**Product**
An egg-shaped toy quadcopter that folds up for the pocket and is flown from a phone over Bluetooth.

**Who needs it**
- Buyers want a small gift that flies within seconds and survives a pocket.
- Our customer is a toy brand that supplies two large retail chains. The chains reopen the price every year, so the cost must hold from the first order.

**Volume and cost**
- 60,000 a year.
- Factory cost of no more than €8.50, without packaging.

**Size and mass**
- Folded, it fits a cylinder 60 mm across and 75 mm high, with the propellers covered.
- No more than 42 g ready to fly.

**Flight**
- 6 minutes on one charge, from a 3.7 V supply at 7.4 W on average.
- Full-throttle thrust of at least 1.3 times the weight.
- Indoor use in dry rooms.

**Handling**
- One action of one finger makes it ready to fly.
- It folds shut without any control being held.
- The opening control withstands a 30 N press.

**Charging**
- From a 5 V USB lead in at most 2 hours.
- The lead is fixed: a micro-B plug with a grip of 10.6 x 7 mm.

**Safety**
- Toy safety to EN 62115. The battery is reachable only with a tool.
- The user can stop the rotors by hand even if the software hangs.

## Design

## What the brief asks of the airframe

7.4 W for 0.1 h is 0.74 Wh, which is 0.2 Ah at 3.7 V. At 42 g, a thrust of 1.3 times the weight is 55 gf, or 13.7 gf from each of four rotors. The load cases are that thrust, a 30 N finger on the control, and landings on open arms.

## Getting four rotors into a 60 mm cylinder

| Layout | At the brief's limits | Verdict |
|---|---|---|
| Fixed arms, 35 mm propellers | 2 x (41.4 + 17.5) = 118 mm across | too wide |
| Fixed rotors inside 60 mm | Discs of at most 25 mm have half the area, so hover takes 1.4 times the power: about 2.5 A, under 5 minutes | too short |
| Arms that swing level around the body | Propellers lie outside the body | not covered |
| Arms that fold down into slots | Blades stand upright inside the egg | chosen |

Each arm is a strip of the egg's own skin, so folding adds nothing to the outside. The egg is 50 mm across and 65 mm high with its foot. The hinges lie 15.4 mm from the centre line, just under the cap seam, and the arms swing 86°. Each rotor axis is 26.7 mm from its hinge.

The folded blades set the propeller's size. At 35 mm, their lower tips are 1.0 mm above the catch frame's rockers. Open, the blades pass the shell at about 1.5 mm.

## Rotors and motors

The cost aim decides for brushed coreless motors with direct drive. Each needs one MOSFET, where a brushless motor needs a three-phase driver.

- Hover takes an estimated 0.36 mN·m at 31,000 rpm. At 0.59 mN·m/A that is 0.61 A, and 0.61 x 0.7 Ω plus 1.9 V of back-EMF is 2.3 V of the 3.7 V available.
- At full throttle the estimate is 37,500 rpm and 13.7 gf per rotor. Torque rises to 0.36 x (37.5/31)² = 0.53 mN·m. That is above the rated 0.45 and below the 0.9 the controller allows, so full throttle is for short climbs.
- The can is 7 x 15 mm. Folded, the propeller hub ends 2.6 mm from the centre line, and the button's stem there has a radius of 1.45 mm. That leaves 1.15 mm, so a longer can has little room.

## Hinge: open by spring, stopped by a couple

A 1.2 x 14 mm pin carries each arm. It clicks into the upper shell through a 1.11 mm mouth, and the cap shuts it in. A torsion spring of 0.35 mm wire gives about 2.4 N·mm with the arm open. Arm, motor and propeller, about 4 g at 27 mm, need 1.1 N·mm. Folded, the spring gives 6.5 N·mm and its wire bears about 1,700 N/mm², under 0.7 of the strength of high-tensile spring wire.

Thrust pushes the arm up against its stops: 0.134 N x 26.7 mm plus the spring makes 6 N·mm. The arm's back meets the cap and two heels land on a ledge. These stops are about 4.6 mm apart, so each takes 1.3 N.

## One button, four latches

Separate latches would need four actions. A single rigid catch plate would drop all its teeth whenever one arm closed, and free the arms already shut. So one frame carries four rockers on torsion bars, and a closing arm tips only its own.

The arm's barb points down and the button moves up, so the rocker also reverses the motion. The button travels 1 mm and takes up 0.27 mm of play. With stiff bars, the 0.73 mm left lowers the tooth by 0.73 x 5.35/3.3 = 1.2 mm; bending of the bars takes some of that, to an estimated 0.9 mm. The tooth holds the barb by 0.5 mm.

At 30 N the plunger's flange stops on four pegs of the same frame. Each peg takes 7.5 N on 0.56 mm², or 13 N/mm². The flange bends at 7.5 N x 2.9 mm / 1.3 mm³ = 17 N/mm², and prying brings each frame screw to about 19 N.

## Pieces, materials and processes

At 60,000 a year, moulds pay for every plastic piece. Four identical arms share one mould design and run at 240,000 a year.

| Piece | Material | Process | What it asks of the shape |
|---|---|---|---|
| Upper and lower shell | ABS | injection moulding | 0.95 mm walls, 0.55° draft, two slides each |
| Cap | ABS | injection moulding | straight pull, 1.1 mm wall |
| Nose plug | ABS | injection moulding | split along its axis, so its groove needs no slide |
| Arm, 4 | ABS | injection moulding | pulled along the motor sleeve; side cores for the pin |
| Propeller, 2 + 2 | PA6 | injection moulding | two hands, pulled along the shaft |
| Plunger | acetal | injection moulding | split along the stem |
| Catch frame | acetal | injection moulding | parting steps through the rockers |
| Arm springs, return spring | spring steel | coiling | arm springs wound with 50° of preload |
| Flight board | FR4 | etched and populated | four flats let the arms' heels pass |
| Cell pads, 2 | foam | die cutting | flat |

Bought parts are the motors, hinge pins, twelve 1.4 x 4 screws, the switch, both sockets and the cell with its plug.

## Cell, charging and leads

The 7 x 14 x 27 mm cell stands in a closed bay at the rear, with 0.8 mm for swelling. It puts the centre of mass 2 to 3 mm aft, so the rear rotors carry roughly a tenth more than the average.

The charging socket stands upright on the board, in a recess of 11.6 x 8 mm. That leaves 0.5 mm around the plug's grip. A lip of the cap holds the board down when the plug is pulled.

Each motor's two 0.55 mm leads are pinched in a 1 mm gap between ribs on the arm. They then pass the spring and make a slack loop to the board. The cell's leads are 25 mm long, so it can be plugged in while it is still outside.

## Assembly and service

1. Populate the board. Fit motor, spring and pin to each arm.
2. Solder the motor leads to the loose board, then screw it to the deck.
3. Click in the arms, fit the cap and drive its four screws from below.
4. Plug in the cell and push it into its bay.
5. Put plunger, catch frame, return spring and nose into the lower shell.
6. Snap the shells together, drive two screws and press on the propellers.

For service, two screws and four snaps open the egg, and the cell unplugs by hand. A window in each arm lets a motor be pushed out.

## Check against the brief

- **Folded size, propellers covered:** met, 50 mm across and 65 mm high against 60 and 75, with the blades behind the closed arms.
- **Mass:** not shown. 34 g is the aim; a count piece by piece comes nearer 38 g, under a tenth inside 42 g. To be weighed, and the shells lightened if it is over.
- **6 minutes at 7.4 W:** to be tested. 0.2 Ah at 2.0 A gives exactly 6 minutes; the estimated 1.8 A in hover gives 6.7. The first leaves nothing for cut-off or ageing, so 7.4 W needs a larger cell and bay.
- **Thrust of 1.3 times the weight:** to be tested. The estimated 55 gf is 1.6 times 34 g, or 1.45 times 38 g. Level flight leaves about 50 gf, since the rear rotors reach their limit first: 1.3 times 38 g, without margin. Lighter shells or stronger motors are needed.
- **Indoor use:** met; dry rooms ask for no seals, and motors and button have none.
- **Opens in one action:** to be tested; the estimated tooth drop is 0.9 mm against 0.5 mm. Held, the same press switches the board on.
- **Closes with no control held:** to be tested; each barb has to tip its own rocker, and the user must first turn each propeller in line with its arm.
- **30 N press:** to be tested. Pegs and flange stay under 20 N/mm², but the frame also bends at its screws, and the screws may pull out. Both have to be worked out, also for a press at the button's edge.
- **Survives a pocket:** to be tested. The button lies 2.5 mm inside the foot; what squeeze the closed arms and shells stand is still to be calculated.
- **USB lead and 2 hours:** the plug fits. At 180 mA the charge takes about 90 minutes by estimate; to be tested.
- **Battery behind a tool:** met by the two shell screws. The rest of EN 62115 is to be tested.
- **Stop by hand:** met; a long press makes a separate on/off chip cut the regulator, and the motors' gates fall.
- **€8.50:** not costed; moulds, parts and assembly must be quoted before the first order. Brushed motors, one arm for four places and one catch frame for four latches serve it.

Weak spots still open: nothing locks an open arm, and after about 7° of droop the blades touch the shell, so a hard landing can make them strike. The open stops are estimated to stand only about 6 N at the arm's tip. Each hinge needs a detent and stronger stops, sized for a drop height to be agreed with the toy brand.

design.py (build123d, millimetres) builds the pieces and their assembly, and ends with product, the parts list, where each made piece names the folder of its shop programs. Its other words: bodies: what moves as one, the first standing still; joins: how the copies of a body hold; joints: a tree, each at 0 in the pose drawn; after: joints that move first; holds_by: the pair that keeps a setting, or hand, or load; flexible: thin and springy; stops: copies that meet at the end of a range; followers: pushed along until they touch; springs: their two ends; cables: drawn only; order: each copy with the way it comes from, and how far; show: about six seconds of the product at work; limbs: a latch, tab or flap that bends as part of its piece; yearly: how many are made in a year; spec: the ratings, loads, sizes and flows of such a product; drives: what moves each axis; balances: it walks, flies, swims or balances; tolerances: datums, sizes and fits that matter, by piece. Part 1 of 2:

FILE: design.py
"""Egg-shaped folding toy quadcopter.

Four arms, cut from the egg's own skin, spring up from their slots and carry the motors shaft down.
Shells, cap, arm, plunger and catch frame are drawn about the egg's centre; the arm is drawn folded, toward +x.
"""
import functools
import math

from build123d import *


# ---- Egg (heights from the middle seam)
EGG_R, EGG_H = 25, 32  # half axes of the skin
MID = 33  # middle seam above the floor
WALL, CAP_WALL, DECK_T = 0.95, 1.1, 1.2
DRAFT = 0.55
TAPER = math.tan(math.radians(DRAFT))
CAP_Z = 22  # cap seam
DECK_Z, DECK_R = 21.4, 17.1  # the deck lies sunk inside the rim
BASE_Z = -29.8  # flat underside
SEAM_BREAK, CAP_LAND = 0.12, 0.3  # edge breaks that mark the seams
ARM_ANGLES = (225, 315, 45, 135)  # front left, front right, rear right, rear left
SLOT_W, SLOT_END = 10, -26.4  # leaves the arm 0.3 of play at its tip and at the hinge
# Inner edges (radius, height) of the slots' side walls; those of the rear panel reach the cell's bay
SIDE_WALL_UP = [(16.7, 0), (16.5, 5), (15.9, 9.6), (15.2, 10.5), (14, 11), (11.9, 11.2), (11.8, CAP_Z)]
SIDE_WALL_DOWN = [(16.7, 0), (16.5, -4), (15.8, -8.5), (14.6, -12), (12.6, -15), (11.4, -19), (10.4, -24), (10.3, BASE_Z)]
FRONT_WALL_UP = [(17.5, 0), (17.2, 13.6), (11.9, 14.4), (11.8, CAP_Z)]
FRONT_WALL_DOWN = [(17.5, 0), (17.2, -15), (14.5, -17), (14.4, -22.9), (11.4, -23.2), (11.3, BASE_Z)]
REAR_WALL_UP = [(13.1, 0), (13.1, 13.6), *FRONT_WALL_UP[-2:]]
REAR_WALL_DOWN = [(13.1, 0), (13.1, -22.9), *FRONT_WALL_DOWN[-2:]]
WALL_STEP_R = 14.4  # fine upright step in the side panels' walls
FOOT_D, FOOT_WALL, FOOT_H, FOOT_ROUND = 23.4, 1.15, 1.9, 0.45
POST_W = 2.5
NOSE_D, NOSE_NECK, NOSE_STEP, NOSE_PLAY, NOSE_CROWN = 6, 4, 0.95, 0.2, 0.16
WINDOW_X, WINDOW_Z, WINDOW_DEPTH = (8.2, 11.85), (-4.8, -3), 20.45  # snap windows, front and rear
WITNESS = 0.08  # depth of fine steps, such as the field between window and seam
PIP_X, PIP_Z, PIP_R, PIP_H = 7.8, -12, 2.5, 0.18  # two round pips on the rear panel
PRY_NOTCH = (5, 0.5, 0.8)  # in the rear of the cap's rim
TAB_X = (8.6, 11.2)
# Section of a snap tab; its barb is 0.3, since the short tab and the rim have to give that much
TAB = [(23.05, -4.7), (23.75, -4.7), (24.25, -3.8), (24.25, -3.2), (23.9, -3.2), (23.95, 0), (24.4, 0), (23.4, 10), (22.9, 10)]

# ---- Screws: thread-forming 1.4 x 4 for plastics
SCREW_D, SCREW_L, SCREW_HEAD_D, SCREW_HEAD_H = 1.4, 4, 2.7, 1.16
PILOT_D, PILOT_DEPTH, CLEAR_D, BOSS_D = 1.1, 3.7, 1.7, 3.1
SHELL_SCREW_X, RECESS_D, RECESS_TOP, SHELL_SEAT, SHELL_CORE = 22.1, 3.1, -7, 1, 10
CAP_SCREWS = [(-14.4, 0), (14.4, 0), (0, -14.4)]  # with the spigot's, one on each side of every hinge
SPIGOT_Y, SPIGOT_L, SPIGOT_PLAY = 15.4, 2.2, 0.2  # the rear boss enters the deck, so the cap fits one way
BOARD_SCREWS = [(-10.2, 1), (10.2, 1)]  # off centre, so the board fits one way

# ---- Board tray in the upper shell
TRAY_R, TRAY_Z = 12.6, 16.8  # octagon: outer flats from the centre line, underside
TRAY_VENTS, VENT_D = [(-6.2, -3.6), (6.2, -3.6), (0, -7.4)], 5
GUIDE_D, GUIDE_Z, GUIDE_BORE = 5, 14.2, 2.3

# ---- Hinge
HINGE_R, SWING = 15.4, 86
PIN_D, PIN_L = 1.2, 14  # ISO 2338
PIN_SEAT_D, PIN_SEAT_L = 1.26, 14.3
PIN_MOUTH, PIN_LEAD_IN = 1.11, 0.1  # the pin clicks into the shell through this mouth and stays there without the cap
PIN_PAD_FROM, PIN_PAD_BESIDE, PIN_PAD_UNDER, PIN_PAD_OVER = 13.5, 3.2, 2.8, 4.4  # pads that seat the pin and back the open stop
CHEEK_R, CHEEK_GAP, CHEEK_BORE, CHEEK_Z, ROOT_PLAY = 2.4, 5.2, 1.4, 15.8, 0.32
CREASE_Z, CREASE_STEP, KNEE_BLEND = 23.7, 0.06, 10  # under the crease of the open arm the cheeks stand proud
# Open, a heel on each cheek lands on a ledge of the tray as the arm's back meets the cap: the two stops act as a couple, 4.6 apart
HEEL_DROP, HEEL_END, HEEL_TOP = 1.7, 3, (3.2, 1.2)  # inward from the pin and under it
LEDGE_R = 13.2
# The preload holds the open arm against its stop, and leaves the wire elastic while the arm is stored folded
WIRE_D, COIL_D, COIL_TURNS, COIL_PITCH, COIL_PRELOAD = 0.35, 3.2, 5, 0.44, 50
COIL_SHIFT = (0.42, -0.7)  # the legs push the coil against the pin
LEG_ON_ARM, LEG_ON_TRAY = 15, 17.4  # heights at which the legs bear

# ---- Arm (folded)
ARM_W, ARM_SIDE, ARM_ROUND = 9, 1.1, 0.4
ARM_EDGE = (21.9, 28.9)  # half axes of the side walls' free edge
ARM_TIP = [(12.9, -24.4), (15.9, -26.7)]  # end face
TONGUE_W, TONGUE_Z = 4.2, (-24.2, -23)
HOOK_NOSE, HOOK_FACE, HOOK_Z, NOTCH_ANGLE = 10.2, 11.2, -24.9, 3  # the tip's notch reaches the barb's face
RIB_T, RIB_H, LEAD_WAY, LEAD_RIB_END = 1.05, 1.3, 2.1, 11.5
LEAD_GRIP, LEAD_GRIP_Z = (1, 2), 1.5  # width and length of the pinch that relieves the leads
MOTOR_Z, MOTOR_SEAT = -5.3, 22.9
SLEEVE_D, SLEEVE_BORE, SLEEVE_GRIP, SLEEVE_END, SLEEVE_LIP = 8.95, 7.04, 2.9, 14.6, 5.7  # slit sleeve for a 7 mm can
CRUSH_D, CRUSH_W, CRUSH_ANGLE = 6.9, 0.3, 40  # the can is pressed in on three crush ribs, one on each side of the slit and one opposite
SLEEVE_RIB, SLEEVE_RIB_ANGLE, LEDGE_GAP = 5.1, 32, 5
CROSS_Z, CROSS_L, CROSS_ANGLE = -15.6, 14.5, 28  # ribs behind the tip
ARM_WINDOW, ARM_WINDOW_Z = (3.8, 2), -1.4
STOP_POST, STOP_TOP = (1.2, 1.5), -23.3  # one on each wall of the slot stops the folded arm

# ---- Motor and propeller
CAN_D, CAN_L, CAN_NOSE, SHAFT_D, SHAFT_OUT = 7, 15, 2.5, 1, 4.3
HUB_D, HUB_L, HUB_GAP = 3.4, 4.6, 0.7
HUB_BORE, HUB_GRIP = 1.1, 0.91  # three flats in the bore are crushed by the 1 mm shaft
PROP_D, PROP_PITCH, BLADE_T, BLADE_Z, BLADE_MAX_ANGLE, CAMBER = 35, 24, 0.62, -1.3, 32, 0.025
BLADE_LEAD = [(1, 1.2), (4, 1.7), (8, 2.7), (12.5, 3.2), (16, 2.5)]  # outline (radius, offset)
BLADE_TRAIL = [(16.2, -2.6), (12.5, -3.4), (8, -2.9), (4, -1.8), (1, -1.2)]
BLADE_STATIONS = (0.6, 3, 6, 9, 12, 15, 18.5)
ROTOR_HANDS = (-1, 1, -1, 1)  # +1 turns anticlockwise, seen from above
BLADE_ANGLES = (96, 70, 115, 65)

# ---- Button and catch
BUTTON_D, BUTTON_HOLE, BUTTON_Z, BUTTON_DOME, TRAVEL = 9.6, 10, -30.5, 0.25, 1
COLLAR_TOP, FLANGE_D, FLANGE_T, FLANGE_DROP = -28.4, 16, 1, 0.1
FLANGE_FLAT = 6.45  # four flats pass the backstops and keep the flange's corners under the pegs
STOP_PEG_R, STOP_PEG = 7.8, (0.85, 0.9)  # the flange stops on the frame, so only that piece sets how far the teeth drop
STEM_D, STEM_TIP_D, SEAT_D, SEAT_Z, SEAT_T = 2.9, 2, 4.6, 7, 1
RETURN_WIRE, RETURN_D, RETURN_COILS, RETURN_FREE = 0.3, 4, 6, 9.6
PIVOT_R, FRAME_Z, BAR_D, EYE_R, EYE_D, EYE_T = 6.2, -24.8, 0.8, 9.9, 3, 1
BACKSTOP, BACKSTOP_GAP, BACKSTOP_BESIDE = (1.8, 1.8), 0.12, 0.3  # posts beside each rocker take a pull on the arm off the torsion bar
# Angle fins on the frame's corners keep the folded blades within 4 degrees of their arms, apart from each other and square to their slots
FIN_SIDE, FIN_T, FIN_END, FIN_TOP, FIN_LEAD_IN = 4.1, 1, 8.6, -17, (1.5, 0.7)
ROCKER_W, TOOTH_W, TOOTH_FROM, ROCKER_SWING = 1.3, 2.8, 9.2, 12
ROCKER = [(2.6, -26.8), (2.9, -27.15), (3.3, -27), (6, -25.6), (7.2, -25.6), (9.4, -26.2), (11.5, -26.2), (12.35, -25.4), (12.35, -25), (11.85, -24.4),
          (11.55, -24.4), (11.55, -25.2), (9.7, -25.2), (7, -23.8), (5.6, -23.8), (2.6, -26)]  # heel, pivot, tooth; it holds the barb by 0.5 and drops 0.9

# ---- Electrics
BOARD_D, BOARD_T, BOARD_HOLE, BOARD_TAB = 25, 0.8, 1.6, (8.4, 13.6)
BOARD_FLAT = 11.6  # four flats let the heels pass
SWITCH, SWITCH_H, SWITCH_BUTTON_D, SWITCH_TRAVEL = (3.4, 3, 2.3), 4.1, 1.2, 1.6
SWITCH_GAP = 0.05  # the plunger presses the switch about 0.5 past closing and 0.6 short of its end
CELL_SOCKET, CELL_SOCKET_Y, CELL_PLUG, PLUG_OUT, PLUG_PITCH = (6.2, 3, 5.5), 7.6, (5, 1.9, 4), 3, 2.6  # BT2.0
PORT_SOCKET, PORT_Y = (7.5, 2.6, 5), 11.4  # USB micro-B, upright
PORT_MOUTH, PORT_TONGUE, PORT_DEPTH = (6.9, 1.85), (5, 0.6), 3.5
PORT, PORT_RECESS, PORT_FLOOR = (8.2, 3.3), (11.6, 8), 28  # opening for the socket, and room for a micro-B plug's grip of 10.6 x 7
PORT_LEG_RELIEF = (3.2, 4, 0.5)  # in the deck, under the socket's outer leg
BOARD_LIP, BOARD_LIP_GRIP, BOARD_LIP_GAP = (2.4, 1.5), 0.4, 0.05  # on the cap's rear boss; it holds the board's tab down as the plug is pulled
LAMP_Y, LAMP_HOLE = 5.8, 1.2  # the status lamp shines up through the cap
CELL, CELL_ROUND, CELL_Y, CELL_Z, CELL_HEAD = (14, 7, 27), 2, 14.4, -12, 3
CELL_SWELL, CELL_PLAY, CELL_BACK_PLAY, BAY_SLIT = 0.8, 0.5, 0.3, 2.4  # room in the bay: in front, at the corners and behind; slit for the leads
PAD, PAD_ROUND, PAD_SQUEEZE = (10, 4, 1.5), 1, 0.45  # one on each end of the cell
CELL_RIBS_X = (-3, 0, 3)
LEAD_D, CELL_LEAD_D, CELL_LOOP_Z = 0.55, 1, 6.5  # the cell's leads are 25 long, so that it is plugged in while it is still outside
LOOP_AT, LOOP_R = (10.55, 2.3), 1.8  # slack loop under the cap (radius, height over the board); folding takes up 2 of its 8 mm
LEAD_PADS = {"plus": (10.3, 3), "minus": (10.3, 1.3)}  # radial and sideways place of each motor's two holes
ANTENNA_PAD = (-0.7, -11)

# ---- Sizes that follow
HINGE_Z = CAP_Z - PIN_D / 2
LEDGE_Z = HINGE_Z - HEEL_DROP
DECK_UNDER = DECK_Z - DECK_T
SPIGOT_END = DECK_Z - SPIGOT_L
CAP_PILOT, FRAME_PILOT = SCREW_L - DECK_T + 0.6, SCREW_L - EYE_T + 0.55
PIVOT_Z = FRAME_Z + EYE_T / 2
STOP_PEG_Z = COLLAR_TOP + FLANGE_T - FLANGE_DROP + TRAVEL
BOARD_TOP = DECK_Z + BOARD_T
CELL_MIDDLE, CELL_TOP = CELL_Y + CELL[1] / 2, CELL_Z + CELL[2]
BAY_FRONT, BAY_BACK = CELL_Y - CELL_SWELL, CELL_Y + CELL[1] + CELL_BACK_PLAY
BAY_FLOOR, BAY_ROOF = CELL_Z - PAD[2] + PAD_SQUEEZE, CELL_TOP + PAD[2] - PAD_SQUEEZE
CAN_FACE = MOTOR_SEAT - CAN_L
FAR = 30  # beyond the skin
CENTRED_UP = (Align.CENTER, Align.CENTER, Align.MIN)
SECTION = Plane(origin=(0, 0, 0), x_dir=(1, 0, 0), z_dir=(0, -1, 0))  # radius and height
CORNERS = [(sx, sy) for sx in (-1, 1) for sy in (-1, 1)]


def on_ellipse(z, r=EGG_R, h=EGG_H):
    return r * math.sqrt(1 - (z / h) ** 2)


def prism(plane, outline, start, end):
    """An outline on a plane, extruded from start to end along the plane's normal."""
    with BuildPart() as solid:
        with BuildSketch(plane.offset(start)):
            Polygon(*outline, align=None)
        extrude(amount=end - start, dir=plane.z_dir)
    return solid.part


def block(xs, ys, zs):
    """A box between two values on each axis."""
    return Solid.make_box(*(abs(b - a) for a, b in (xs, ys, zs)), Plane((min(xs), min(ys), min(zs))))


def turned(outline):
    """An outline of (radius, height), revolved about z."""
    with BuildPart() as solid:
        with BuildSketch(SECTION):
            Polygon(*outline, align=None)
        revolve(axis=Axis.Z)
    return solid.part


def post(x, y, d, start, end):
    """A round post or core pin of diameter d at start, which grows by the draft toward end."""
    grown = d / 2 + abs(end - start) * TAPER
    return turned([(0, start), (d / 2, start), (grown, end), (0, end)]).moved(Location((x, y, 0)))


def pilot(x, y, face, way, depth=PILOT_DEPTH):
    """Pilot hole for a screw, with its lead-in, from a face upward (way 1) or downward (-1)."""
    mouth = PILOT_D / 2 + PILOT_DEPTH * TAPER / 2
    outline = [(0, -0.1), (PILOT_D / 2 + 0.3, -0.1), (mouth, 0.2), (mouth - depth * TAPER, depth), (0, depth)]
    return turned([(r, face + way * z) for r, z in outline]).moved(Location((x, y, 0)))


def rib(outline, x):
    """An upright rib with an outline of (y, z), thinnest at the middle seam."""
    far = max((z for _, z in outline), key=abs)
    half, root = RIB_T / 2, RIB_T / 2 + abs(far) * TAPER
    with BuildPart() as solid:
        add(prism(Plane.YZ, outline, x - 2, x + 2))
        add(prism(SECTION, [(x - half, 0), (x + half, 0), (x + root, far), (x - root, far)], -FAR, 0), mode=Mode.INTERSECT)
    return solid.part


def at_arms(shape):
    """A copy of a shape at each of the four arms."""
    return [shape.rotate(Axis.Z, angle) for angle in ARM_ANGLES]


@functools.cache
def egg(inset=0):
    """The skin, or a surface that lies inset below it, as a solid."""
    with BuildPart() as solid:
        Sphere(EGG_R - inset, rotation=(0, 90, 0))
        scale(by=(1, 1, (EGG_H - inset) / (EGG_R - inset)), about=(0, 0, 0))
    return solid.part.rotate(Axis.Z, ARM_ANGLES[2])


def layer(low, high):
    return block((-FAR, FAR), (-FAR, FAR), (low, high))


def seam_break(z, way):
    """Ring that breaks the skin's edge at a seam; way is the side on which the piece lies."""
    r, edge = on_ellipse(z), on_ellipse(z + way * SEAM_BREAK)
    return turned([(r - 2 * SEAM_BREAK, z - way * SEAM_BREAK), (r + 1, z - way * SEAM_BREAK), (r + 1, z + 2 * way * SEAM_BREAK), (edge + SEAM_BREAK, z + 2 * way * SEAM_BREAK)])


def slot(end, start=0):
    """One arm slot from the middle seam to the height end; it narrows by the draft."""
    back = -math.copysign(1, end)
    half = lambda z: SLOT_W / 2 + z * back * TAPER
    return prism(Plane.YZ, [(-half(back), back), (half(back), back), (half(end), end), (-half(end), end)], start, FAR)


def panel_at(angle, side):
    """The panel to which that side of the slot at angle belongs."""
    return {90: "rear", 270: "front"}.get((angle + 45 * side) % 360, "side")


def slot_walls(**edges):
    """The eight walls that line the slots of one shell, not yet trimmed to the skin; edges: their inner edges, by panel."""
    walls, end = [], edges["side"][-1][1]
    outer = SLOT_W / 2 + WALL
    for angle in ARM_ANGLES:
        for side in (-1, 1):
            panel = panel_at(angle, side)
            with BuildPart() as wall:
                add(prism(SECTION, [*edges[panel], (FAR, end), (FAR, 0)], -10, 10))
                add(prism(Plane.YZ, [(side * 4, 0), (side * outer, 0), (side * (outer + abs(end) * TAPER), end), (side * 4, end)], 0, FAR + 1), mode=Mode.INTERSECT)
                if panel == "side" and end < 0:
                    face = SLOT_W / 2 + WITNESS
                    add(prism(Plane.YZ, [(0, 0), (side * face, 0), (side * (face + SLOT_END * TAPER), SLOT_END), (0, SLOT_END)], 0, WALL_STEP_R), mode=Mode.SUBTRACT)
            walls.append(wall.part.rotate(Axis.Z, angle))
    return walls


def bay_wall(end):
    """Wall between the rear slots that shuts the cell in, from the middle seam to the height end."""
    grown, half = abs(end) * TAPER, CELL[0] / 2
    return prism(Plane.YZ, [(BAY_FRONT - WALL, 0), (BAY_FRONT, 0), (BAY_FRONT + grown, end), (BAY_FRONT - WALL - grown, end)], -half, half)


def bay_corners(end):
    """Room for the cell's front corners in the rear slots' walls."""
    w, t, _ = CELL
    with BuildPart() as room:
        with BuildSketch():
            with Locations((0, CELL_MIDDLE)):
                RectangleRounded(w + 2 * CELL_PLAY, t + 2 * CELL_PLAY, CELL_ROUND + CELL_PLAY)
                Rectangle(2 * w, 2 * t, align=(Align.CENTER, Align.MAX), mode=Mode.INTERSECT)
        extrude(amount=end, taper=DRAFT)
    return room.part


def bay_rib(x, end, root):
    """Rib that lies behind the cell, with a lead-in at the seam, and crosses its end at the height end."""
    lead_in = math.copysign(1.5, end)
    back = BAY_BACK + abs(end) * TAPER
    return rib([(back + 0.8, 0), (back, lead_in), (BAY_BACK, end), (BAY_FRONT - WALL / 2, end), (BAY_FRONT - WALL / 2, root), (FAR, root), (FAR, 0)], x)


def nose_place():
    """The nose's own frame: z points out of the face, from the skin."""
    return Location((0, -EGG_R, 0), (90, 0, 0))


def nose_seat():
    """Stepped hole in the seam that traps the nose plug."""
    head, neck = (NOSE_D + NOSE_PLAY) / 2, (NOSE_NECK + NOSE_PLAY) / 2
    return turned([(0, 1), (head, 1), (head, -NOSE_STEP), (neck, -NOSE_STEP), (neck, -2 * NOSE_STEP - 0.5), (0, -2 * NOSE_STEP - 0.5)]).moved(nose_place())


def nose_pad(way):
    """Thickening behind the nose, which runs out into the wall."""
    back, half = -EGG_R + 2 * NOSE_STEP, NOSE_D / 2 + WALL
    with BuildPart() as pad:
        add(prism(Plane.YZ, [(back, 0), (back, way * 3), (back + 0.1, way * 11), (-FAR, way * 11), (-FAR, 0)], -half, half))
    return pad.part


def shell_boss(side, d, end):
    """Screw boss on a side panel, joined fully to the wall."""
    with BuildPart() as boss:
        with BuildSketch():
            with Locations((side * (SHELL_SCREW_X + 2), 0)):
                SlotCenterToCenter(4, d)
        extrude(amount=end, taper=-DRAFT)
    return boss.part


def tray(inset):
    """The octagonal board tray's outside, or a surface inset in it."""
    with BuildPart() as solid:
        with BuildSketch(Plane.XY.offset(DECK_Z + 1)):
            RegularPolygon(TRAY_R - inset + TAPER, 8, major_radius=False, rotation=22.5)
        extrude(amount=TRAY_Z + inset - DECK_Z - 1, taper=DRAFT)
    return solid.part


def pin_pad(height):
    """Pad across one hinge, over the cap seam or, with a negative height, under it."""
    half = SLOT_W / 2 + PIN_PAD_BESIDE
    return block((PIN_PAD_FROM, FAR), (-half, half), (CAP_Z, CAP_Z + height))


def pin_room(d, length):
    return Solid.make_cylinder(d / 2, length, Plane((HINGE_R, -length / 2, HINGE_Z), z_dir=(0, 1, 0)))


def pin_mouth():
    """Way into the pin's seats from above: a lead-in, then a pinch."""
    half, pinch_top = PIN_MOUTH / 2, CAP_Z - 2 * PIN_LEAD_IN
    side = [(half, HINGE_Z), (half, pinch_top), (half + 2 * PIN_LEAD_IN, CAP_Z + 2 * PIN_LEAD_IN)]
    return prism(SECTION, [*[(HINGE_R + r, z) for r, z in side], *[(HINGE_R - r, z) for r, z in side[::-1]]], -PIN_SEAT_L / 2, PIN_SEAT_L / 2)


def over_cheeks(outline):
    """An outline of (radius, height) across the two strips of a slot in which the arm's cheeks run."""
    near, far = CHEEK_GAP / 2 - ROOT_PLAY, SLOT_W / 2 - CAP_Z * TAPER
    return [prism(SECTION, outline, near, far), prism(SECTION, outline, -far, -near)]


def ledge():
    """Thickening of the tray's wall across one slot, on which the heels land."""
    half = SLOT_W / 2 + WALL / 2
    return prism(SECTION, [(TRAY_R - WALL / 2, TRAY_Z), (LEDGE_R - HEEL_DROP * TAPER, TRAY_Z), (LEDGE_R, LEDGE_Z), (TRAY_R - WALL / 2, LEDGE_Z)], -half, half)


def heel_notches():
    """Notches in the tray's wall, down to the ledge."""
    way_in = slot(CAP_Z + 0.5, TRAY_R - 2 * WALL)
    return [way_in & block((0, PIN_PAD_FROM), (side * (CHEEK_GAP / 2 - ROOT_PLAY), side * SLOT_W), (LEDGE_Z, CAP_Z)) for side in (-1, 1)]


def snap_tabs():
    ring = turned(TAB)
    low, high = TAB[0][1] - 1, TAB[-1][1] + 1
    grown = (high - low) * TAPER
    front = [(TAB_X[0], low), (TAB_X[1], low), (TAB_X[1] + grown, high), (TAB_X[0] - grown, high)]
    return [ring & prism(SECTION, [(sx * x, z) for x, z in front], *sorted((0, sy * FAR))) for sx, sy in CORNERS]


def cell_socket_way():
    w, d, _ = CELL_SOCKET
    return block((-w / 2 - 0.8, w / 2 + 0.8), (CELL_SOCKET_Y - d / 2 - 0.8, CELL_SOCKET_Y + d / 2 + 0.8), (TRAY_Z - 1, DECK_Z))


@functools.cache
def make_upper_shell():
    with BuildPart() as bay:
        add(bay_wall(DECK_Z))
        slit = lambda z: BAY_SLIT / 2 - z * TAPER
        add(prism(SECTION, [(-slit(-1), -1), (slit(-1), -1), (slit(CELL_TOP), CELL_TOP), (-slit(CELL_TOP), CELL_TOP)], -FAR, 0), mode=Mode.SUBTRACT)
    with BuildPart() as walls:
        add(slot_walls(side=SIDE_WALL_UP, front=FRONT_WALL_UP, rear=REAR_WALL_UP))
        add(bay_corners(CELL_TOP - CELL_HEAD + 1), mode=Mode.SUBTRACT)
    with BuildPart() as room:
        add(egg(WALL))
        add(layer(-1, DECK_UNDER), mode=Mode.INTERSECT)
        add([*walls.solids(), bay.part], mode=Mode.SUBTRACT)
        add([shell_boss(side, BOSS_D, 16) for side in (-1, 1)], mode=Mode.SUBTRACT)
        add(at_arms(pin_pad(-PIN_PAD_UNDER)), mode=Mode.SUBTRACT)
        add(block(CELL_RIBS_X[::2], (BAY_FRONT - WALL / 2, FAR), (SPIGOT_END - DECK_T, DECK_Z)), mode=Mode.SUBTRACT)  # socket for the cap's spigot
        add([bay_rib(x, BAY_ROOF, DECK_Z) for x in CELL_RIBS_X[::2]], mode=Mode.SUBTRACT)  # they keep the cell off the screw between them
        add(nose_pad(1), mode=Mode.SUBTRACT)
        add(at_arms(slot(CAP_Z + 0.5, TRAY_R - 2)))
        add([tray(0), *at_arms(ledge())], mode=Mode.SUBTRACT)
    with BuildPart() as well:
        add(tray(WALL))
        for x, y in BOARD_SCREWS:  # bosses, tied to the tray's wall
            with BuildSketch(Plane.XY.offset(DECK_Z)):
                with Locations((x + math.copysign(1.5, x), y)):
                    SlotCenterToCenter(3, BOSS_D)
            extrude(amount=TRAY_Z - DECK_Z, taper=-DRAFT, mode=Mode.SUBTRACT)
    with BuildPart() as deck:
        add(Solid.make_cylinder(DECK_R, 2, Plane.XY.offset(DECK_Z)))
        add([pad.moved(Location((0, 0, -1))) for pad in at_arms(pin_pad(PIN_PAD_OVER))], mode=Mode.SUBTRACT)
    with BuildPart() as shell:
        add(egg())
        add(layer(0, CAP_Z), mode=Mode.INTERSECT)
        add([seam_break(0, 1), seam_break(CAP_Z, -1)], mode=Mode.SUBTRACT)
        add(room.part, mode=Mode.SUBTRACT)
        add(deck.part, mode=Mode.SUBTRACT)
        add(well.part, mode=Mode.SUBTRACT)
        add([each for notch in heel_notches() for each in at_arms(notch)], mode=Mode.SUBTRACT)
        add(snap_tabs())
        add(post(0, 0, GUIDE_D, GUIDE_Z, TRAY_Z + 0.5))
        bore = GUIDE_BORE / 2
        add(turned([(0, GUIDE_Z - 1), (bore + 0.15, GUIDE_Z - 1), (bore + 0.15, GUIDE_Z), (bore, GUIDE_Z + 0.3), (bore, DECK_Z), (0, DECK_Z)]), mode=Mode.SUBTRACT)
        add(cell_socket_way(), mode=Mode.SUBTRACT)
        add([*at_arms(pin_room(PIN_SEAT_D, PIN_SEAT_L)), *at_arms(pin_mouth())], mode=Mode.SUBTRACT)
        add(nose_seat(), mode=Mode.SUBTRACT)
        add([pilot(side * SHELL_SCREW_X, 0, 0, 1, SHELL_CORE) for side in (-1, 1)], mode=Mode.SUBTRACT)
        add([pilot(x, y, DECK_Z, -1) for x, y in BOARD_SCREWS], mode=Mode.SUBTRACT)
        with BuildSketch(Plane.XY.offset(DECK_Z)):
            with Locations(*CAP_SCREWS, (0, SPIGOT_Y)):
                Circle(CLEAR_D / 2)
        extrude(amount=-SPIGOT_L - DECK_T, mode=Mode.SUBTRACT)
        with BuildSketch(Plane.XY.offset(DECK_Z)):
            with Locations((0, SPIGOT_Y)):
                Circle((BOSS_D + SPIGOT_PLAY) / 2)
        extrude(amount=-SPIGOT_L, mode=Mode.SUBTRACT)
        with BuildSketch(Plane.XY.offset(DECK_Z)):
            with Locations((0, PORT_Y)):
                Rectangle(*PORT_LEG_RELIEF[:2])
        extrude(amount=-PORT_LEG_RELIEF[2], mode=Mode.SUBTRACT)
        with BuildSketch(Plane.XY.offset(TRAY_Z)):
            with Locations(*TRAY_VENTS):
                Circle(VENT_D / 2)
        extrude(amount=WALL, mode=Mode.SUBTRACT)
    return shell.part


def snap_windows(top=WINDOW_Z[1]):
    return [block([sx * x for x in WINDOW_X], (sy * WINDOW_DEPTH, sy * FAR), (WINDOW_Z[0], top)) for sx, sy in CORNERS]


def screw_recesses():
    """Deep recesses in the side panels, whose mouths end in an arch."""
    half, spring_line = RECESS_D / 2 - 0.05, RECESS_TOP - RECESS_D / 2
    with BuildPart() as recess:
        add(post(SHELL_SCREW_X, 0, RECESS_D, -SHELL_SEAT, -22))
        with BuildSketch(Plane.YZ.offset(SHELL_SCREW_X)):
            with BuildLine():
                ThreePointArc((-half, spring_line), (0, RECESS_TOP), (half, spring_line))
                Polyline((half, spring_line), (half + 0.15, -22), (-half - 0.15, -22), (-half, spring_line))
            make_face()
        extrude(amount=4)
    return [recess.part, recess.part.rotate(Axis.Z, 180)]


def frame_screws():
    return [(EYE_R, 0), (0, EYE_R), (-EYE_R, 0), (0, -EYE_R)]


def foot():
    inner, outer = FOOT_D / 2 - FOOT_WALL, FOOT_D / 2
    with BuildPart() as ring:
        with BuildSketch(SECTION) as section:
            with Locations((inner, -MID)):
                Rectangle(FOOT_WALL, FOOT_H, align=(Align.MIN, Align.MIN))
            fillet([v for v in section.vertices() if v.X > inner + 0.1 or v.Y < -MID + 0.1], FOOT_ROUND)
        revolve(axis=Axis.Z)
    with BuildPart() as posts:
        add(turned([(inner - 0.05, FOOT_H / 2 - MID), (outer - 0.1, FOOT_H / 2 - MID), (outer - 0.1, -28), (inner - 0.05, -28.7)]))
        with BuildSketch(Plane.XY.offset(-MID)):
            Rectangle(2 * FAR, POST_W)
            Rectangle(POST_W, 2 * FAR)
        extrude(amount=10, mode=Mode.INTERSECT)
    return [ring.part, posts.part]


def backstop(side):
    """Post just outside a torsion bar, on one side of its rocker, with a lead-in for the bar."""
    (length, width), top = BACKSTOP, FRAME_Z + EYE_T
    with BuildPart() as stop:
        with BuildSketch(Plane.XY.offset(top)):
            with Locations((PIVOT_R + BAR_D / 2 + BACKSTOP_GAP + length / 2, side * (ROCKER_W / 2 + BACKSTOP_BESIDE + width / 2))):
                Rectangle(length, width)
        extrude(amount=BASE_Z - top, taper=-DRAFT)
        chamfer(stop.faces().sort_by(Axis.Z)[-1].edges(), 0.3)
    return stop.part


def stop_post(side):
    """Post on one wall of a slot, against which the folded arm's tip is pressed."""
    length, width = STOP_POST
    with BuildPart() as stop:
        with BuildSketch(Plane.XY.offset(STOP_TOP)):
            with Locations((ARM_TIP[0][0] - length / 2, side * (SLOT_W - width + WALL / 2) / 2)):
                Rectangle(length, width + WALL / 2)
        extrude(amount=BASE_Z - STOP_TOP, taper=-DRAFT)
    return stop.part


def pip(side):
    r = on_ellipse(PIP_Z)
    on_skin = Vector(side * PIP_X, math.sqrt(r * r - PIP_X ** 2), PIP_Z)
    outward = Vector(on_skin.X / EGG_R ** 2, on_skin.Y / EGG_R ** 2, on_skin.Z / EGG_H ** 2).normalized()
    with BuildPart() as dome:
        with BuildSketch(SECTION):
            with BuildLine():
                rim = (math.sqrt(PIP_R ** 2 - (PIP_R - 2 * PIP_H) ** 2), -PIP_H)
                TangentArc((0, PIP_H), rim, tangent=(1, 0))
                Polyline(rim, (0, -PIP_H), (0, PIP_H))
            make_face()
        revolve(axis=Axis.Z)
    return dome.part.moved(Location(Plane(on_skin, z_dir=outward)))


@functools.cache
def make_lower_shell():
    floor = BASE_Z + WALL
    with BuildPart() as walls:
        add(slot_walls(side=SIDE_WALL_DOWN, front=FRONT_WALL_DOWN, rear=REAR_WALL_DOWN))
        add(bay_corners(CELL_Z - 1), mode=Mode.SUBTRACT)
    with BuildPart() as room:
        add(egg(WALL))
        add(layer(floor, 1), mode=Mode.INTERSECT)
        add([*walls.solids(), bay_wall(BASE_Z)], mode=Mode.SUBTRACT)
        add([shell_boss(side, RECESS_D + 2 * WALL, -22) for side in (-1, 1)], mode=Mode.SUBTRACT)
        add(nose_pad(-1), mode=Mode.SUBTRACT)
        add([bay_rib(x, BAY_FLOOR, floor) for x in CELL_RIBS_X], mode=Mode.SUBTRACT)
        add(at_arms(slot(SLOT_END, EYE_R - 1)))
        add([post(x, y, BOSS_D, FRAME_Z, BASE_Z) for x, y in frame_screws()], mode=Mode.SUBTRACT)
        add(post(0, 0, BUTTON_HOLE + 2 * WALL, COLLAR_TOP, BASE_Z), mode=Mode.SUBTRACT)
        for side in (-1, 1):
            add([*at_arms(stop_post(side)), *at_arms(backstop(side))], mode=Mode.SUBTRACT)
    with BuildPart() as fields:
        add(snap_windows(1))
        add(egg(WITNESS), mode=Mode.SUBTRACT)
    with BuildPart() as shell:
        add(egg())
        add(layer(BASE_Z, 0), mode=Mode.INTERSECT)
        add(fields.part, mode=Mode.SUBTRACT)
        add([*foot(), pip(-1), pip(1)])
        add(room.part, mode=Mode.SUBTRACT)
        add(snap_windows(), mode=Mode.SUBTRACT)
        add(nose_seat(), mode=Mode.SUBTRACT)
        add(screw_recesses(), mode=Mode.SUBTRACT)
        add([pilot(x, y, FRAME_Z, -1, FRAME_PILOT) for x, y in frame_screws()], mode=Mode.SUBTRACT)
        with BuildSketch():
            with Locations((-SHELL_SCREW_X, 0), (SHELL_SCREW_X, 0)):
                Circle(CLEAR_D / 2)
        extrude(amount=-SHELL_SEAT, mode=Mode.SUBTRACT)
        with BuildSketch(Plane.XY.offset(BASE_Z)):
            Circle(BUTTON_HOLE / 2)
        extrude(amount=COLLAR_TOP - BASE_Z, mode=Mode.SUBTRACT)
    return shell.part


def opened():
    """Swings an arm from folded to open."""
    return Location((HINGE_R, 0, HINGE_Z)) * Location((0, 0, 0), (0, -SWING, 0)) * Location((-HINGE_R, 0, -HINGE_Z))


def heel(grow=0):
    """Top, tip and root of the heel on the folded arm, or of its outline grown about the pin."""
    points = [HEEL_TOP, (HEEL_END, HEEL_DROP), (math.sqrt(CHEEK_R ** 2 - HEEL_DROP ** 2), HEEL_DROP)]
    return [about_hinge(math.hypot(inward, under) + grow, 180 + math.degrees(math.atan2(under, inward)) - SWING) for inward, under in points]


def cap_notch():
    """Notch for one arm, with room for its heels; its top has the form of the open arm's back, and is the open stop."""
    half, top = SLOT_W / 2 - CAP_Z * TAPER, heel(ROOT_PLAY)[0]
    with BuildPart() as notch:
        add(block((TRAY_R, FAR), (-half, half), (HINGE_Z - 1, EGG_H)))
        add(egg(-0.02).moved(opened()), mode=Mode.INTERSECT)
        add(pin_room(2 * (CHEEK_R + ROOT_PLAY), 2 * half))
        add(over_cheeks([(HINGE_R, HINGE_Z), about_hinge(CHEEK_R + ROOT_PLAY - 0.05, 85), top, (TRAY_R, top[1]), (TRAY_R, HINGE_Z)]))
    return notch.part


def port_well(size, grow, low):
    """Recess or opening for the charging socket in the rear of the cap, from the height low upward."""
    with BuildPart() as well:
        with BuildSketch(Plane.XY.offset(low)):
            with Locations((0, PORT_Y)):
                RectangleRounded(size[0] + 2 * grow, size[1] + 2 * grow, 0.8 + grow)
        extrude(amount=EGG_H - low, taper=-1)
    return well.part


def pry_notch():
    width, depth, height = PRY_NOTCH
    return block((-width / 2, width / 2), (on_ellipse(CAP_Z + CAP_LAND) - depth, FAR), (CAP_Z, CAP_Z + height))


@functools.cache
def make_cap():
    with BuildPart() as room:
        add(egg(CAP_WALL))
        add(at_arms(pin_pad(PIN_PAD_OVER)), mode=Mode.SUBTRACT)
        add([post(x, y, BOSS_D, CAP_Z, 28) for x, y in (*CAP_SCREWS, (0, SPIGOT_Y))], mode=Mode.SUBTRACT)
        add(port_well(PORT_RECESS, CAP_WALL, PORT_FLOOR - CAP_WALL), mode=Mode.SUBTRACT)
        with BuildSketch(Plane.XY.offset(BOARD_TOP + BOARD_LIP_GAP)):
            with Locations((0, BOARD_TAB[1] - BOARD_LIP_GRIP)):
                Rectangle(*BOARD_LIP, align=(Align.CENTER, Align.MIN))
        extrude(amount=PORT_FLOOR - BOARD_TOP, taper=-DRAFT, mode=Mode.SUBTRACT)
    with BuildPart() as cap:
        add(egg())
        add(Solid.make_cylinder(on_ellipse(CAP_Z + CAP_LAND), EGG_H, Plane.XY.offset(CAP_Z)), mode=Mode.INTERSECT)
        add(room.part, mode=Mode.SUBTRACT)
        with BuildSketch(Plane.XY.offset(DECK_Z)):  # the bosses reach down to the deck
            with Locations(*CAP_SCREWS):
                Circle(BOSS_D / 2)
        extrude(amount=CAP_Z - DECK_Z)
        spigot = [(0, SPIGOT_END), (BOSS_D / 2 - 0.3, SPIGOT_END), (BOSS_D / 2, SPIGOT_END + 0.3), (BOSS_D / 2, CAP_Z), (0, CAP_Z)]
        add(turned(spigot).moved(Location((0, SPIGOT_Y, 0))))
        add(at_arms(cap_notch()), mode=Mode.SUBTRACT)
        add(at_arms(pin_room(PIN_SEAT_D, PIN_SEAT_L)), mode=Mode.SUBTRACT)
        add([port_well(PORT_RECESS, 0, PORT_FLOOR), port_well(PORT, 0, CAP_Z + 2), post(0, LAMP_Y, LAMP_HOLE, PORT_FLOOR, EGG_H), pry_notch()], mode=Mode.SUBTRACT)
        add([*[pilot(x, y, DECK_Z, 1, CAP_PILOT) for x, y in CAP_SCREWS], pilot(0, SPIGOT_Y, SPIGOT_END, 1, CAP_PILOT)], mode=Mode.SUBTRACT)
    return cap.part


def make_nose():
    head, neck, step = NOSE_D / 2, NOSE_NECK / 2, NOSE_STEP - NOSE_PLAY / 2
    back = -2 * NOSE_STEP - NOSE_PLAY / 2
    with BuildPart() as nose:
        with BuildSketch(SECTION):
            with BuildLine():
                TangentArc((0, 0), (head - 0.15, -NOSE_CROWN), tangent=(1, 0))
                Polyline((head - 0.15, -NOSE_CROWN), (head, -NOSE_CROWN - 0.15), (head, -step), (neck, -step), (neck, back), (head, back), (head, back - WALL), (0, back - WALL), (0, 0))
            make_face()
        revolve(axis=Axis.Z)
    return nose.part


def about_hinge(r, angle):
    return HINGE_R + r * math.cos(math.radians(angle)), HINGE_Z + r * math.sin(math.radians(angle))


def arm_side(closing):
    """The arm seen from the side: heel, cheek, free edge of the side walls and tip, closed through the given points."""
    edge = lambda z: (on_ellipse(z, *ARM_EDGE), z)
    corner = (ARM_TIP[0][0], -on_ellipse(ARM_TIP[0][0], *ARM_EDGE[::-1]))
    with BuildSketch(SECTION) as side:
        with BuildLine():
            Polyline(*heel())
            ThreePointArc(heel()[-1], about_hinge(CHEEK_R, 180), about_hinge(CHEEK_R, 225))
            Line(about_hinge(CHEEK_R, 225), edge(CHEEK_Z - 1))
            Spline(*[edge(z) for z in (CHEEK_Z - 1, 10, 5, 0, -5, -10, -14, -18, -21)], corner)
            Polyline(corner, *ARM_TIP, *closing, heel()[0])
        make_face()
        fillet(side.vertices().sort_by_distance(edge(CHEEK_Z - 1))[0], KNEE_BLEND)
    return side.sketch


def arm_slab(width, way, zs):
    """Between two faces that are width apart at the skin's crown and part (way 1) or close (-1) by the draft toward the centre."""
    half = lambda x: width / 2 + way * (EGG_R - x) * TAPER
    return prism(Plane.XY, [(5, -half(5)), (FAR, -half(FAR)), (FAR, half(FAR)), (5, half(5))], *zs)


def root_gap():
    """Room between the cheeks, where the skin ends."""
    return prism(SECTION, [(HINGE_R - 4, HINGE_Z - 4), about_hinge(4, 45), (HINGE_R - 4, HINGE_Z + 4)], -ARM_W, ARM_W) & arm_slab(CHEEK_GAP, 1, (0, FAR))


def hook_way(low, high):
    """Wedge that widens outward from the barb's face."""
    near, far = TONGUE_W / 2, TONGUE_W / 2 + (FAR - HOOK_FACE) * math.tan(math.radians(NOTCH_ANGLE))
    return prism(Plane.XY, [(HOOK_FACE, -near), (FAR, -far), (FAR, far), (HOOK_FACE, near)], low, high)


def hook_notch():
    """Opening in the tip through which the barb's face is moulded."""
    low = TONGUE_Z[0]
    return prism(SECTION, [(0, low - HOOK_FACE * 2 * TAPER), (FAR + 1, low + (FAR + 1 - HOOK_FACE) * 2 * TAPER), (FAR + 1, -FAR), (0, -FAR)], -ARM_W, ARM_W) & hook_way(-FAR - 1, 0)


def sleeve_bore(d):
    """A bore along z from the sleeve's mouth to the motor's seat: lead-in, draft and a straight grip of diameter d."""
    r, deep = d / 2, MOTOR_SEAT - SLEEVE_END
    return turned([(0, -1), (r + 0.2, -1), (r + 0.2, 0), (r + (deep - SLEEVE_GRIP) * TAPER, 0.3), (r, deep - SLEEVE_GRIP), (r, deep), (0, deep)])


@functools.cache
def make_arm():
    low, high = TONGUE_Z
    tongue_top = lambda x: (x, high + (x - HINGE_R) * 2 * TAPER)
    sleeve_plane = Plane((SLEEVE_END, 0, MOTOR_Z), x_dir=(0, 1, 0), z_dir=(1, 0, 0))
    with BuildPart() as cheeks:
        add(arm_slab(ARM_W + 2 * CREASE_STEP, 1, (10, 26)))
        add(block((0, FAR), (-ARM_W, ARM_W), (0, CREASE_Z)).moved(opened().inverse()), mode=Mode.INTERSECT)
        add(egg(ARM_ROUND + 0.1), mode=Mode.INTERSECT)
    with BuildPart() as outside:
        add(egg())
        add(arm_slab(ARM_W, 1, (-28, 26)), mode=Mode.INTERSECT)
        fillet([e for e in outside.edges() if e.length > 40 and e.geom_type != GeomType.LINE and abs(e.center().Y) > 1], ARM_ROUND)
        add(cheeks.part)
        extrude(arm_side([(FAR, ARM_TIP[1][1]), (FAR, 15), about_hinge(CHEEK_R + 0.15, 58), about_hinge(CHEEK_R, 90)]), amount=ARM_W, both=True, mode=Mode.INTERSECT)
    with BuildPart() as ribs:
        with BuildSketch(Plane.YZ.offset(10)):
            for side in (-1, 1):
                with Locations((side * (LEAD_WAY + RIB_T) / 2, MOTOR_Z + 4)):  # channel for the leads
                    Rectangle(RIB_T, LEAD_RIB_END - MOTOR_Z - 4, align=(Align.CENTER, Align.MIN))
                with Locations((side * (LEAD_GRIP[0] + RIB_T) / 2, LEAD_GRIP_Z)):
                    Rectangle(RIB_T, LEAD_GRIP[1], align=(Align.CENTER, Align.MIN))
                with Locations((0, CROSS_Z)):
                    Rectangle(RIB_T, CROSS_L, rotation=side * CROSS_ANGLE)
        extrude(amount=FAR)
        add(egg(WALL + RIB_H), mode=Mode.SUBTRACT)
    with BuildPart() as sleeve:
        add(post(0, 0, SLEEVE_D, 0, EGG_R - SLEEVE_END).moved(Location(sleeve_plane)))
        lips, stiffener = (LEAD_WAY + 2 * RIB_T + 0.1, SLEEVE_LIP), (RIB_T + 0.1, SLEEVE_RIB)
        for size, angle in ((lips, 0), (stiffener, 180 - SLEEVE_RIB_ANGLE), (stiffener, 180 + SLEEVE_RIB_ANGLE)):
            with BuildSketch(sleeve_plane):
                Rectangle(*size, rotation=angle, align=(Align.CENTER, Align.MIN))
            extrude(amount=EGG_R - SLEEVE_END, taper=-DRAFT)
        add(egg(WALL * 0.7), mode=Mode.INTERSECT)
        add(arm_slab(ARM_W, 1, (-28, 26)), mode=Mode.INTERSECT)  # flush with the arm's sides
    with BuildPart() as bore:
        add(sleeve_bore(SLEEVE_BORE))
        with BuildSketch():
            for angle in (-CRUSH_ANGLE, CRUSH_ANGLE, 180):
                Rectangle(CRUSH_W, SLEEVE_D, rotation=angle, align=(Align.CENTER, Align.MIN))
        extrude(amount=FAR, both=True, mode=Mode.SUBTRACT)
        add(sleeve_bore(CRUSH_D))
    with BuildPart() as room:
        add(arm_slab(ARM_W - 2 * ARM_SIDE, 1, (low, CHEEK_Z)))
        add(prism(SECTION, [tongue_top(0), tongue_top(FAR), (FAR, FAR), (0, FAR)], -ARM_W, ARM_W), mode=Mode.INTERSECT)
        add(arm_slab(CHEEK_GAP, 1, (CHEEK_Z - 1, 26)))
        add([ribs.part, sleeve.part], mode=Mode.SUBTRACT)
        add(bore.part.moved(Location(sleeve_plane)))
        with BuildSketch(sleeve_plane.offset(MOTOR_SEAT - SLEEVE_END)):  # room behind the motor, between its two ledges
            Circle(CRUSH_D / 2)
            Rectangle(LEDGE_GAP, SLEEVE_BORE + 1, mode=Mode.INTERSECT)
        extrude(amount=3)
        add(arm_slab(LEAD_WAY - 0.06, 1, (MOTOR_Z, MOTOR_Z + SLEEVE_LIP + 0.5)))
        add(egg(WALL), mode=Mode.INTERSECT)
    with BuildPart() as arm:
        add([outside.part, sleeve.part])
        add(room.part, mode=Mode.SUBTRACT)
        with BuildSketch(SECTION) as hook:
            Polygon(tongue_top(15), tongue_top(HOOK_NOSE), (HOOK_NOSE, low + 0.1), (HOOK_FACE - 0.35, HOOK_Z), (HOOK_FACE, HOOK_Z), (HOOK_FACE, low), (15, low), align=None)
            fillet(hook.vertices().group_by(Axis.X)[0], 0.5)
        extrude(amount=TONGUE_W / 2, both=True)
        add([hook_notch(), root_gap(), pin_room(CHEEK_BORE, PIN_L)], mode=Mode.SUBTRACT)
        with BuildSketch(Plane.YZ.offset(EGG_R - WALL - 0.25)):
            with Locations((0, ARM_WINDOW_Z)):
                RectangleRounded(*ARM_WINDOW[::-1], 0.6)
        extrude(amount=2, mode=Mode.SUBTRACT)
    return arm.part


def spring_path():
    """The arm spring in the open arm's plane: coil centre, heading in, the angle wound, and the lengths of the tray leg and the arm leg."""
    centre, r = Vector(HINGE_R + COIL_SHIFT[0], 0, HINGE_Z + COIL_SHIFT[1]), COIL_D / 2
    inset = WALL + WIRE_D / 2
    on_arm = (opened() * Location((on_ellipse(LEG_ON_ARM, EGG_R - inset, EGG_H - inset), 0, LEG_ON_ARM))).position
    on_tray = Vector(LEDGE_R + WIRE_D / 2 - 0.04, 0, LEG_ON_TRAY)
    come, go = centre - on_tray, on_arm - centre
    heading_in = math.degrees(math.atan2(come.Z, come.X) + math.asin(r / come.length))
    heading_out = math.degrees(math.atan2(go.Z, go.X) - math.asin(r / go.length))
    legs = [round(math.sqrt(v.length ** 2 - r ** 2), 1) for v in (come, go)]
    return centre, round(heading_in), 360 * COIL_TURNS + round(heading_in - heading_out), legs


def spring_wire():
    """Centre line of the arm spring about its own axis, z: tray leg, coil, arm leg."""
    _, _, wound, (tray_leg, arm_leg) = spring_path()
    length = COIL_PITCH * wound / 360
    coil = Edge.make_helix(COIL_PITCH, length, COIL_D / 2, center=(0, 0, -length / 2), lefthand=True)
    ends = []
    for root, heading, length in ((coil @ 0, -(coil % 0), tray_leg), (coil @ 1, coil % 1, arm_leg)):  # each leg leaves the pitch and runs square to the axis
        square = Vector(heading.X, heading.Y).normalized()
        knee = root + (heading + square) * 0.25
        ends.append([Edge.make_tangent_arc(root, heading, knee), Edge.make_line(knee, knee + square * (length - 0.5))])
    return ends[0], coil, ends[1]


def spring_tips():
    tray_leg, _, arm_leg = spring_wire()
    return tray_leg[1] @ 1, arm_leg[1] @ 1


def spring_place():
    centre, heading_in, _, _ = spring_path()
    return Location(centre) * Location((0, 0, 0), (90, 0, 0)) * Location((0, 0, 0), (0, 0, heading_in + 90))

def make_arm_spring():
    tray_leg, coil, arm_leg = spring_wire()
    halves = 2 * COIL_TURNS
    path = Wire([*tray_leg[::-1], *[coil.trim(k / halves, (k + 1) / halves) for k in range(halves)], *arm_leg])
    with BuildPart() as spring:
        with BuildSketch(Plane(path @ 0, z_dir=path % 0)):
            Circle(WIRE_D / 2)
        sweep(path=path)
    return spring.part


def blade_angle(r):
    return min(math.atan(PROP_PITCH / (2 * math.pi * r)), math.radians(BLADE_MAX_ANGLE))


def blade_sheet(hand, under=None):
    """The twisted, cambered sheet from which a blade is cut; with under, all from its middle down to that height."""
    with BuildPart() as sheet:
        for r in BLADE_STATIONS:
            angle = blade_angle(r)
            half = BLADE_T / 2 / math.cos(angle)
            line = lambda lift: [(y, BLADE_Z + lift + hand * y * math.tan(angle) - CAMBER * y * y) for y in (-4, 0, 4)]
            top, bottom = (line(half), line(-half)) if under is None else (line(0), [(-4, under), (0, under - 1), (4, under)])
            with BuildSketch(Plane.YZ.offset(r)):
                with BuildLine():
                    ThreePointArc(*top)
                    Line(top[2], bottom[2])
                    ThreePointArc(*bottom[::-1])
                    Line(bottom[0], top[0])
                make_face()
        loft()
    return sheet.part


def propeller(hand):
    """Two blades on a hub whose face toward the motor lies on z = 0; it blows toward -z."""
    outline = [(r, hand * y) for r, y in (*BLADE_LEAD, (PROP_D / 2, -0.1), *BLADE_TRAIL)]
    with BuildPart() as blade:
        with BuildSketch(Plane.XY.offset(-8)):
            with BuildLine():
                Spline(*outline)
                Line(outline[-1], outline[0])
            make_face()
        extrude(amount=12)
        add(blade_sheet(hand), mode=Mode.INTERSECT)
    r, bore, deep = HUB_D / 2, HUB_BORE / 2, SHAFT_OUT - HUB_GAP
    with BuildPart() as prop:
        with BuildSketch(SECTION) as hub:
            Polygon((0, -bore - 0.25), (bore + 0.25, 0), (r, 0), (r, -HUB_L), (0, -HUB_L), align=None)
            fillet(hub.vertices().group_by(Axis.Y)[0].sort_by(Axis.X)[-1], 1)
        revolve(axis=Axis.Z)
        add([blade.part, blade.part.rotate(Axis.Z, 180)])
        with BuildSketch():
            Circle(bore)
            RegularPolygon(HUB_GRIP / 2, 3, major_radius=False, mode=Mode.INTERSECT)
        extrude(amount=-deep, mode=Mode.SUBTRACT)
    return prop.part


def make_propeller_cw():
    return propeller(-1)


def make_propeller_ccw():
    return propeller(1)


def make_plunger():
    flange_top, shoulder, tip = COLLAR_TOP + FLANGE_T, GUIDE_Z - TRAVEL - 0.6, DECK_Z - SWITCH_H - SWITCH_GAP
    button, flange, stem, seat, pin = (d / 2 for d in (BUTTON_D, FLANGE_D, STEM_D, SEAT_D, STEM_TIP_D))
    with BuildPart() as plunger:
        with BuildSketch(SECTION):
            with BuildLine():
                TangentArc((0, BUTTON_Z), (button - 0.3, BUTTON_Z + BUTTON_DOME), tangent=(1, 0))
                Polyline((button - 0.3, BUTTON_Z + BUTTON_DOME), (button, BUTTON_Z + BUTTON_DOME + 0.3), (button, COLLAR_TOP), (button + 1.2, COLLAR_TOP),
                         (flange, COLLAR_TOP + FLANGE_DROP / 2), (flange, flange_top - FLANGE_DROP), (stem + 0.3, flange_top), (stem, flange_top + 0.3),
                         (stem, SEAT_Z - SEAT_T - 0.5), (seat, SEAT_Z - SEAT_T), (seat, SEAT_Z), (stem, SEAT_Z),
                         (stem, shoulder), (pin, shoulder), (pin, tip - 0.3), (pin - 0.3, tip), (0, tip), (0, BUTTON_Z))
            make_face()
        revolve(axis=Axis.Z)
        with BuildSketch(Plane.XY.offset(BUTTON_Z - 1)):
            Rectangle(2 * FLANGE_FLAT, 2 * FLANGE_FLAT, rotation=45)
        extrude(amount=2 * FAR, mode=Mode.INTERSECT)
    return plunger.part


def make_return_spring():
    with BuildPart() as spring:
        with BuildSketch():
            Circle(RETURN_D / 2)
            Circle(RETURN_D / 2 - RETURN_WIRE, mode=Mode.SUBTRACT)
        extrude(amount=GUIDE_Z - SEAT_Z)
    return spring.part


def blade_fin():
    """Angle fin on one corner of the catch frame; each leg ends in a lead-in for the blade that comes along it."""
    (long, deep), eye, back = FIN_LEAD_IN, EYE_R / math.sqrt(2), FIN_SIDE + FIN_T
    leg = [(FIN_END - long, FIN_SIDE), (FIN_END, FIN_SIDE + deep), (FIN_END, back)]
    angle = lambda inside: [(FIN_SIDE, FIN_SIDE), *leg, *inside, *[(y, x) for x, y in leg[::-1]]]
    with BuildPart() as fin:
        with BuildSketch(Plane.XY.offset(FIN_TOP)):
            Polygon(*angle([(back, back)]), align=None)
        extrude(amount=FRAME_Z - FIN_TOP, taper=-DRAFT)
        with BuildSketch(Plane.XY.offset(FRAME_Z)):  # web to the screw's eye
            Polygon((back - 0.3, back - 0.3), (FIN_END - long, back - 0.3), (FIN_END, back), (FIN_END - 0.3, eye), (eye, FIN_END - 0.3), (back, FIN_END), (back - 0.3, FIN_END - long), align=None)
        extrude(amount=EYE_T)
    return fin.part


def make_catch_frame():
    """Four rockers on the round torsion bars of a square frame: lifting a heel lowers its tooth."""
    fin = blade_fin()
    with BuildPart() as rocker:
        with BuildSketch(Plane.XY.offset(-28)) as plan:
            with Locations((TOOTH_FROM, 0)):
                RectangleRounded(2 * (max(r for r, _ in ROCKER) - TOOTH_FROM) + 0.2, TOOTH_W, 0.9)
                Rectangle(8, 4, align=(Align.MAX, Align.CENTER), mode=Mode.SUBTRACT)
            Rectangle(TOOTH_FROM + 1, ROCKER_W, align=(Align.MIN, Align.CENTER))
        extrude(amount=6)
        add(prism(SECTION, ROCKER, -TOOTH_W, TOOTH_W), mode=Mode.INTERSECT)
    with BuildPart() as frame:
        with BuildSketch(Plane.XY.offset(FRAME_Z)):
            with PolarLocations(EYE_R, 4, 45):
                Circle(EYE_D / 2)
        extrude(amount=EYE_T)
        with PolarLocations(0, 4):
            add(fin)
        with BuildSketch(Plane.XY.offset(FRAME_Z + EYE_T)):
            with PolarLocations(STOP_PEG_R, 4, 45):
                Rectangle(*STOP_PEG)
        extrude(amount=STOP_PEG_Z - FRAME_Z - EYE_T)
        with Locations((0, 0, PIVOT_Z)), PolarLocations(PIVOT_R, 4):
            Cylinder(BAR_D / 2, 2 * PIVOT_R, rotation=(90, 0, 0))
        with BuildSketch(Plane.XY.offset(FRAME_Z)):
            with PolarLocations(EYE_R, 4, 45):
                Circle(CLEAR_D / 2)
        extrude(amount=EYE_T, mode=Mode.SUBTRACT)
        with PolarLocations(0, 4):
            add(rocker.part)
    return frame.part


def make_flight_board():
    with BuildPart() as board:
        with BuildSketch() as outline:
            Circle(BOARD_D / 2)
            Rectangle(2 * BOARD_FLAT, 2 * BOARD_FLAT, rotation=45, mode=Mode.INTERSECT)
            Rectangle(*BOARD_TAB, align=(Align.CENTER, Align.MIN))
            fillet(outline.vertices().filter_by(lambda v: v.Y > 1 and abs(v.X) < BOARD_TAB[0] / 2 + 0.1), 0.6)
            with Locations(*BOARD_SCREWS):
                Circle(BOARD_HOLE / 2, mode=Mode.SUBTRACT)
        extrude(amount=BOARD_T)
    return board.part


def make_cell_pad():
    with BuildPart() as pad:
        with BuildSketch():
            RectangleRounded(*PAD[:2], PAD_ROUND)
        extrude(amount=PAD[2])
    return pad.part


# ---- Bought parts
def make_motor_can():
    with BuildPart() as can:
        with Locations((0, 0, -CAN_L)):
            Cylinder(CAN_D / 2, CAN_L, align=CENTRED_UP)
        fillet(can.edges().group_by(Axis.Z)[-1], 0.4)
        Cylinder(CAN_NOSE / 2, 0.5, align=CENTRED_UP)
        with Locations((0, 0, -CAN_L)):
            Cylinder(CAN_D / 2 - 0.5, 0.8, mode=Mode.SUBTRACT)  # the rear cap lies inside the rim
        with Locations((0, 0, 0.5)):
            Hole(SHAFT_D / 2 + 0.03, CAN_L - 1.5)
    return can.part


def make_motor_shaft():
    with BuildPart() as shaft:
        with Locations((0, 0, 3 - CAN_L)):
            Cylinder(SHAFT_D / 2, SHAFT_OUT + CAN_L - 3, align=CENTRED_UP)
        chamfer(shaft.edges().group_by(Axis.Z)[-1], 0.1)
    return shaft.part


def make_hinge_pin():
    with BuildPart() as pin:
        Cylinder(PIN_D / 2, PIN_L, align=CENTRED_UP)
        chamfer(pin.edges().filter_by(GeomType.CIRCLE), 0.12)
    return pin.part


def make_screw():
    r, head = SCREW_D / 2, SCREW_HEAD_D / 2
    with BuildPart() as screw:
        add(turned([(0, -SCREW_L), (0.15, -SCREW_L), (r, 1.12 - SCREW_L), (r, 0), (head, 0), (head, 0.67), (0.95, SCREW_HEAD_H), (0, SCREW_HEAD_H)]))
        with BuildSketch(Plane.XY.offset(SCREW_HEAD_H)):
            Rectangle(1.5, 0.35)
            Rectangle(0.35, 1.5)
        extrude(amount=-0.6, mode=Mode.SUBTRACT)
    return screw.part


def make_cell():
    w, t, h = CELL
    with BuildPart() as cell:
        with BuildSketch():
            RectangleRounded(w, t, CELL_ROUND)
        extrude(amount=h - CELL_HEAD)
        fillet(cell.faces().sort_by(Axis.Z)[0].edges(), 0.6)
        with BuildSketch(Plane.XY.offset(h - CELL_HEAD)):  # protection board under tape
            RectangleRounded(w - 1.5, t - 3, 1)
        extrude(amount=CELL_HEAD)
    return cell.part


def make_switch_body():
    with BuildPart() as body:
        Box(*SWITCH, align=CENTRED_UP)
        with Locations((0, 0, SWITCH[2])):
            Hole(SWITCH_BUTTON_D / 2 + 0.05, SWITCH[2] - 0.2)
    return body.part


def make_switch_button():
    with BuildPart() as button:
        with Locations((0, 0, 0.2 + SWITCH_TRAVEL)):
            Cylinder(SWITCH_BUTTON_D / 2, SWITCH_H - 0.2 - SWITCH_TRAVEL, align=CENTRED_UP)
        chamfer(button.edges().group_by(Axis.Z)[-1], 0.15)
    return button.part


def make_cell_socket():
    w, d, h = CELL_PLUG
    with BuildPart() as socket:
        Box(*CELL_SOCKET, align=CENTRED_UP)
        with BuildSketch(Plane.XY.offset(CELL_SOCKET[2])):
            Rectangle(w, d)
            Rectangle(1.2, d / 2 + 0.3, align=(Align.CENTER, Align.MIN))  # keyway
        extrude(amount=-h, mode=Mode.SUBTRACT)
    return socket.part


def make_cell_plug():
    w, d, h = CELL_PLUG
    with BuildPart() as plug:
        Box(w + 0.04, d + 0.04, h, align=CENTRED_UP)
        Box(1, d / 2 + 0.25, h, align=(Align.CENTER, Align.MIN, Align.MIN))  # key
        with Locations((0, 0, h)):
            Box(CELL_SOCKET[0] - 0.1, CELL_SOCKET[1] - 0.1, PLUG_OUT, align=CENTRED_UP)
    return plug.part


def make_charging_socket():
    w, d, h = PORT_SOCKET
    with BuildPart() as socket:
        Box(w, d, h, align=CENTRED_UP)
        with BuildSketch(Plane.XY.offset(h)):
            RectangleRounded(*PORT_MOUTH, 0.4)
            with Locations((0, -0.3)):
                Rectangle(*PORT_TONGUE, mode=Mode.SUBTRACT)
        extrude(amount=-PORT_DEPTH, mode=Mode.SUBTRACT)
    return socket.part


# ---- Places in the product
CENTRE = Location((0, 0, MID))
FLIP = Location((0, 0, 0), (0, 180, 0))
STATIONS = [CENTRE * Location((0, 0, 0), (0, 0, angle)) for angle in ARM_ANGLES]
ARMS = [station * opened() for station in STATIONS]
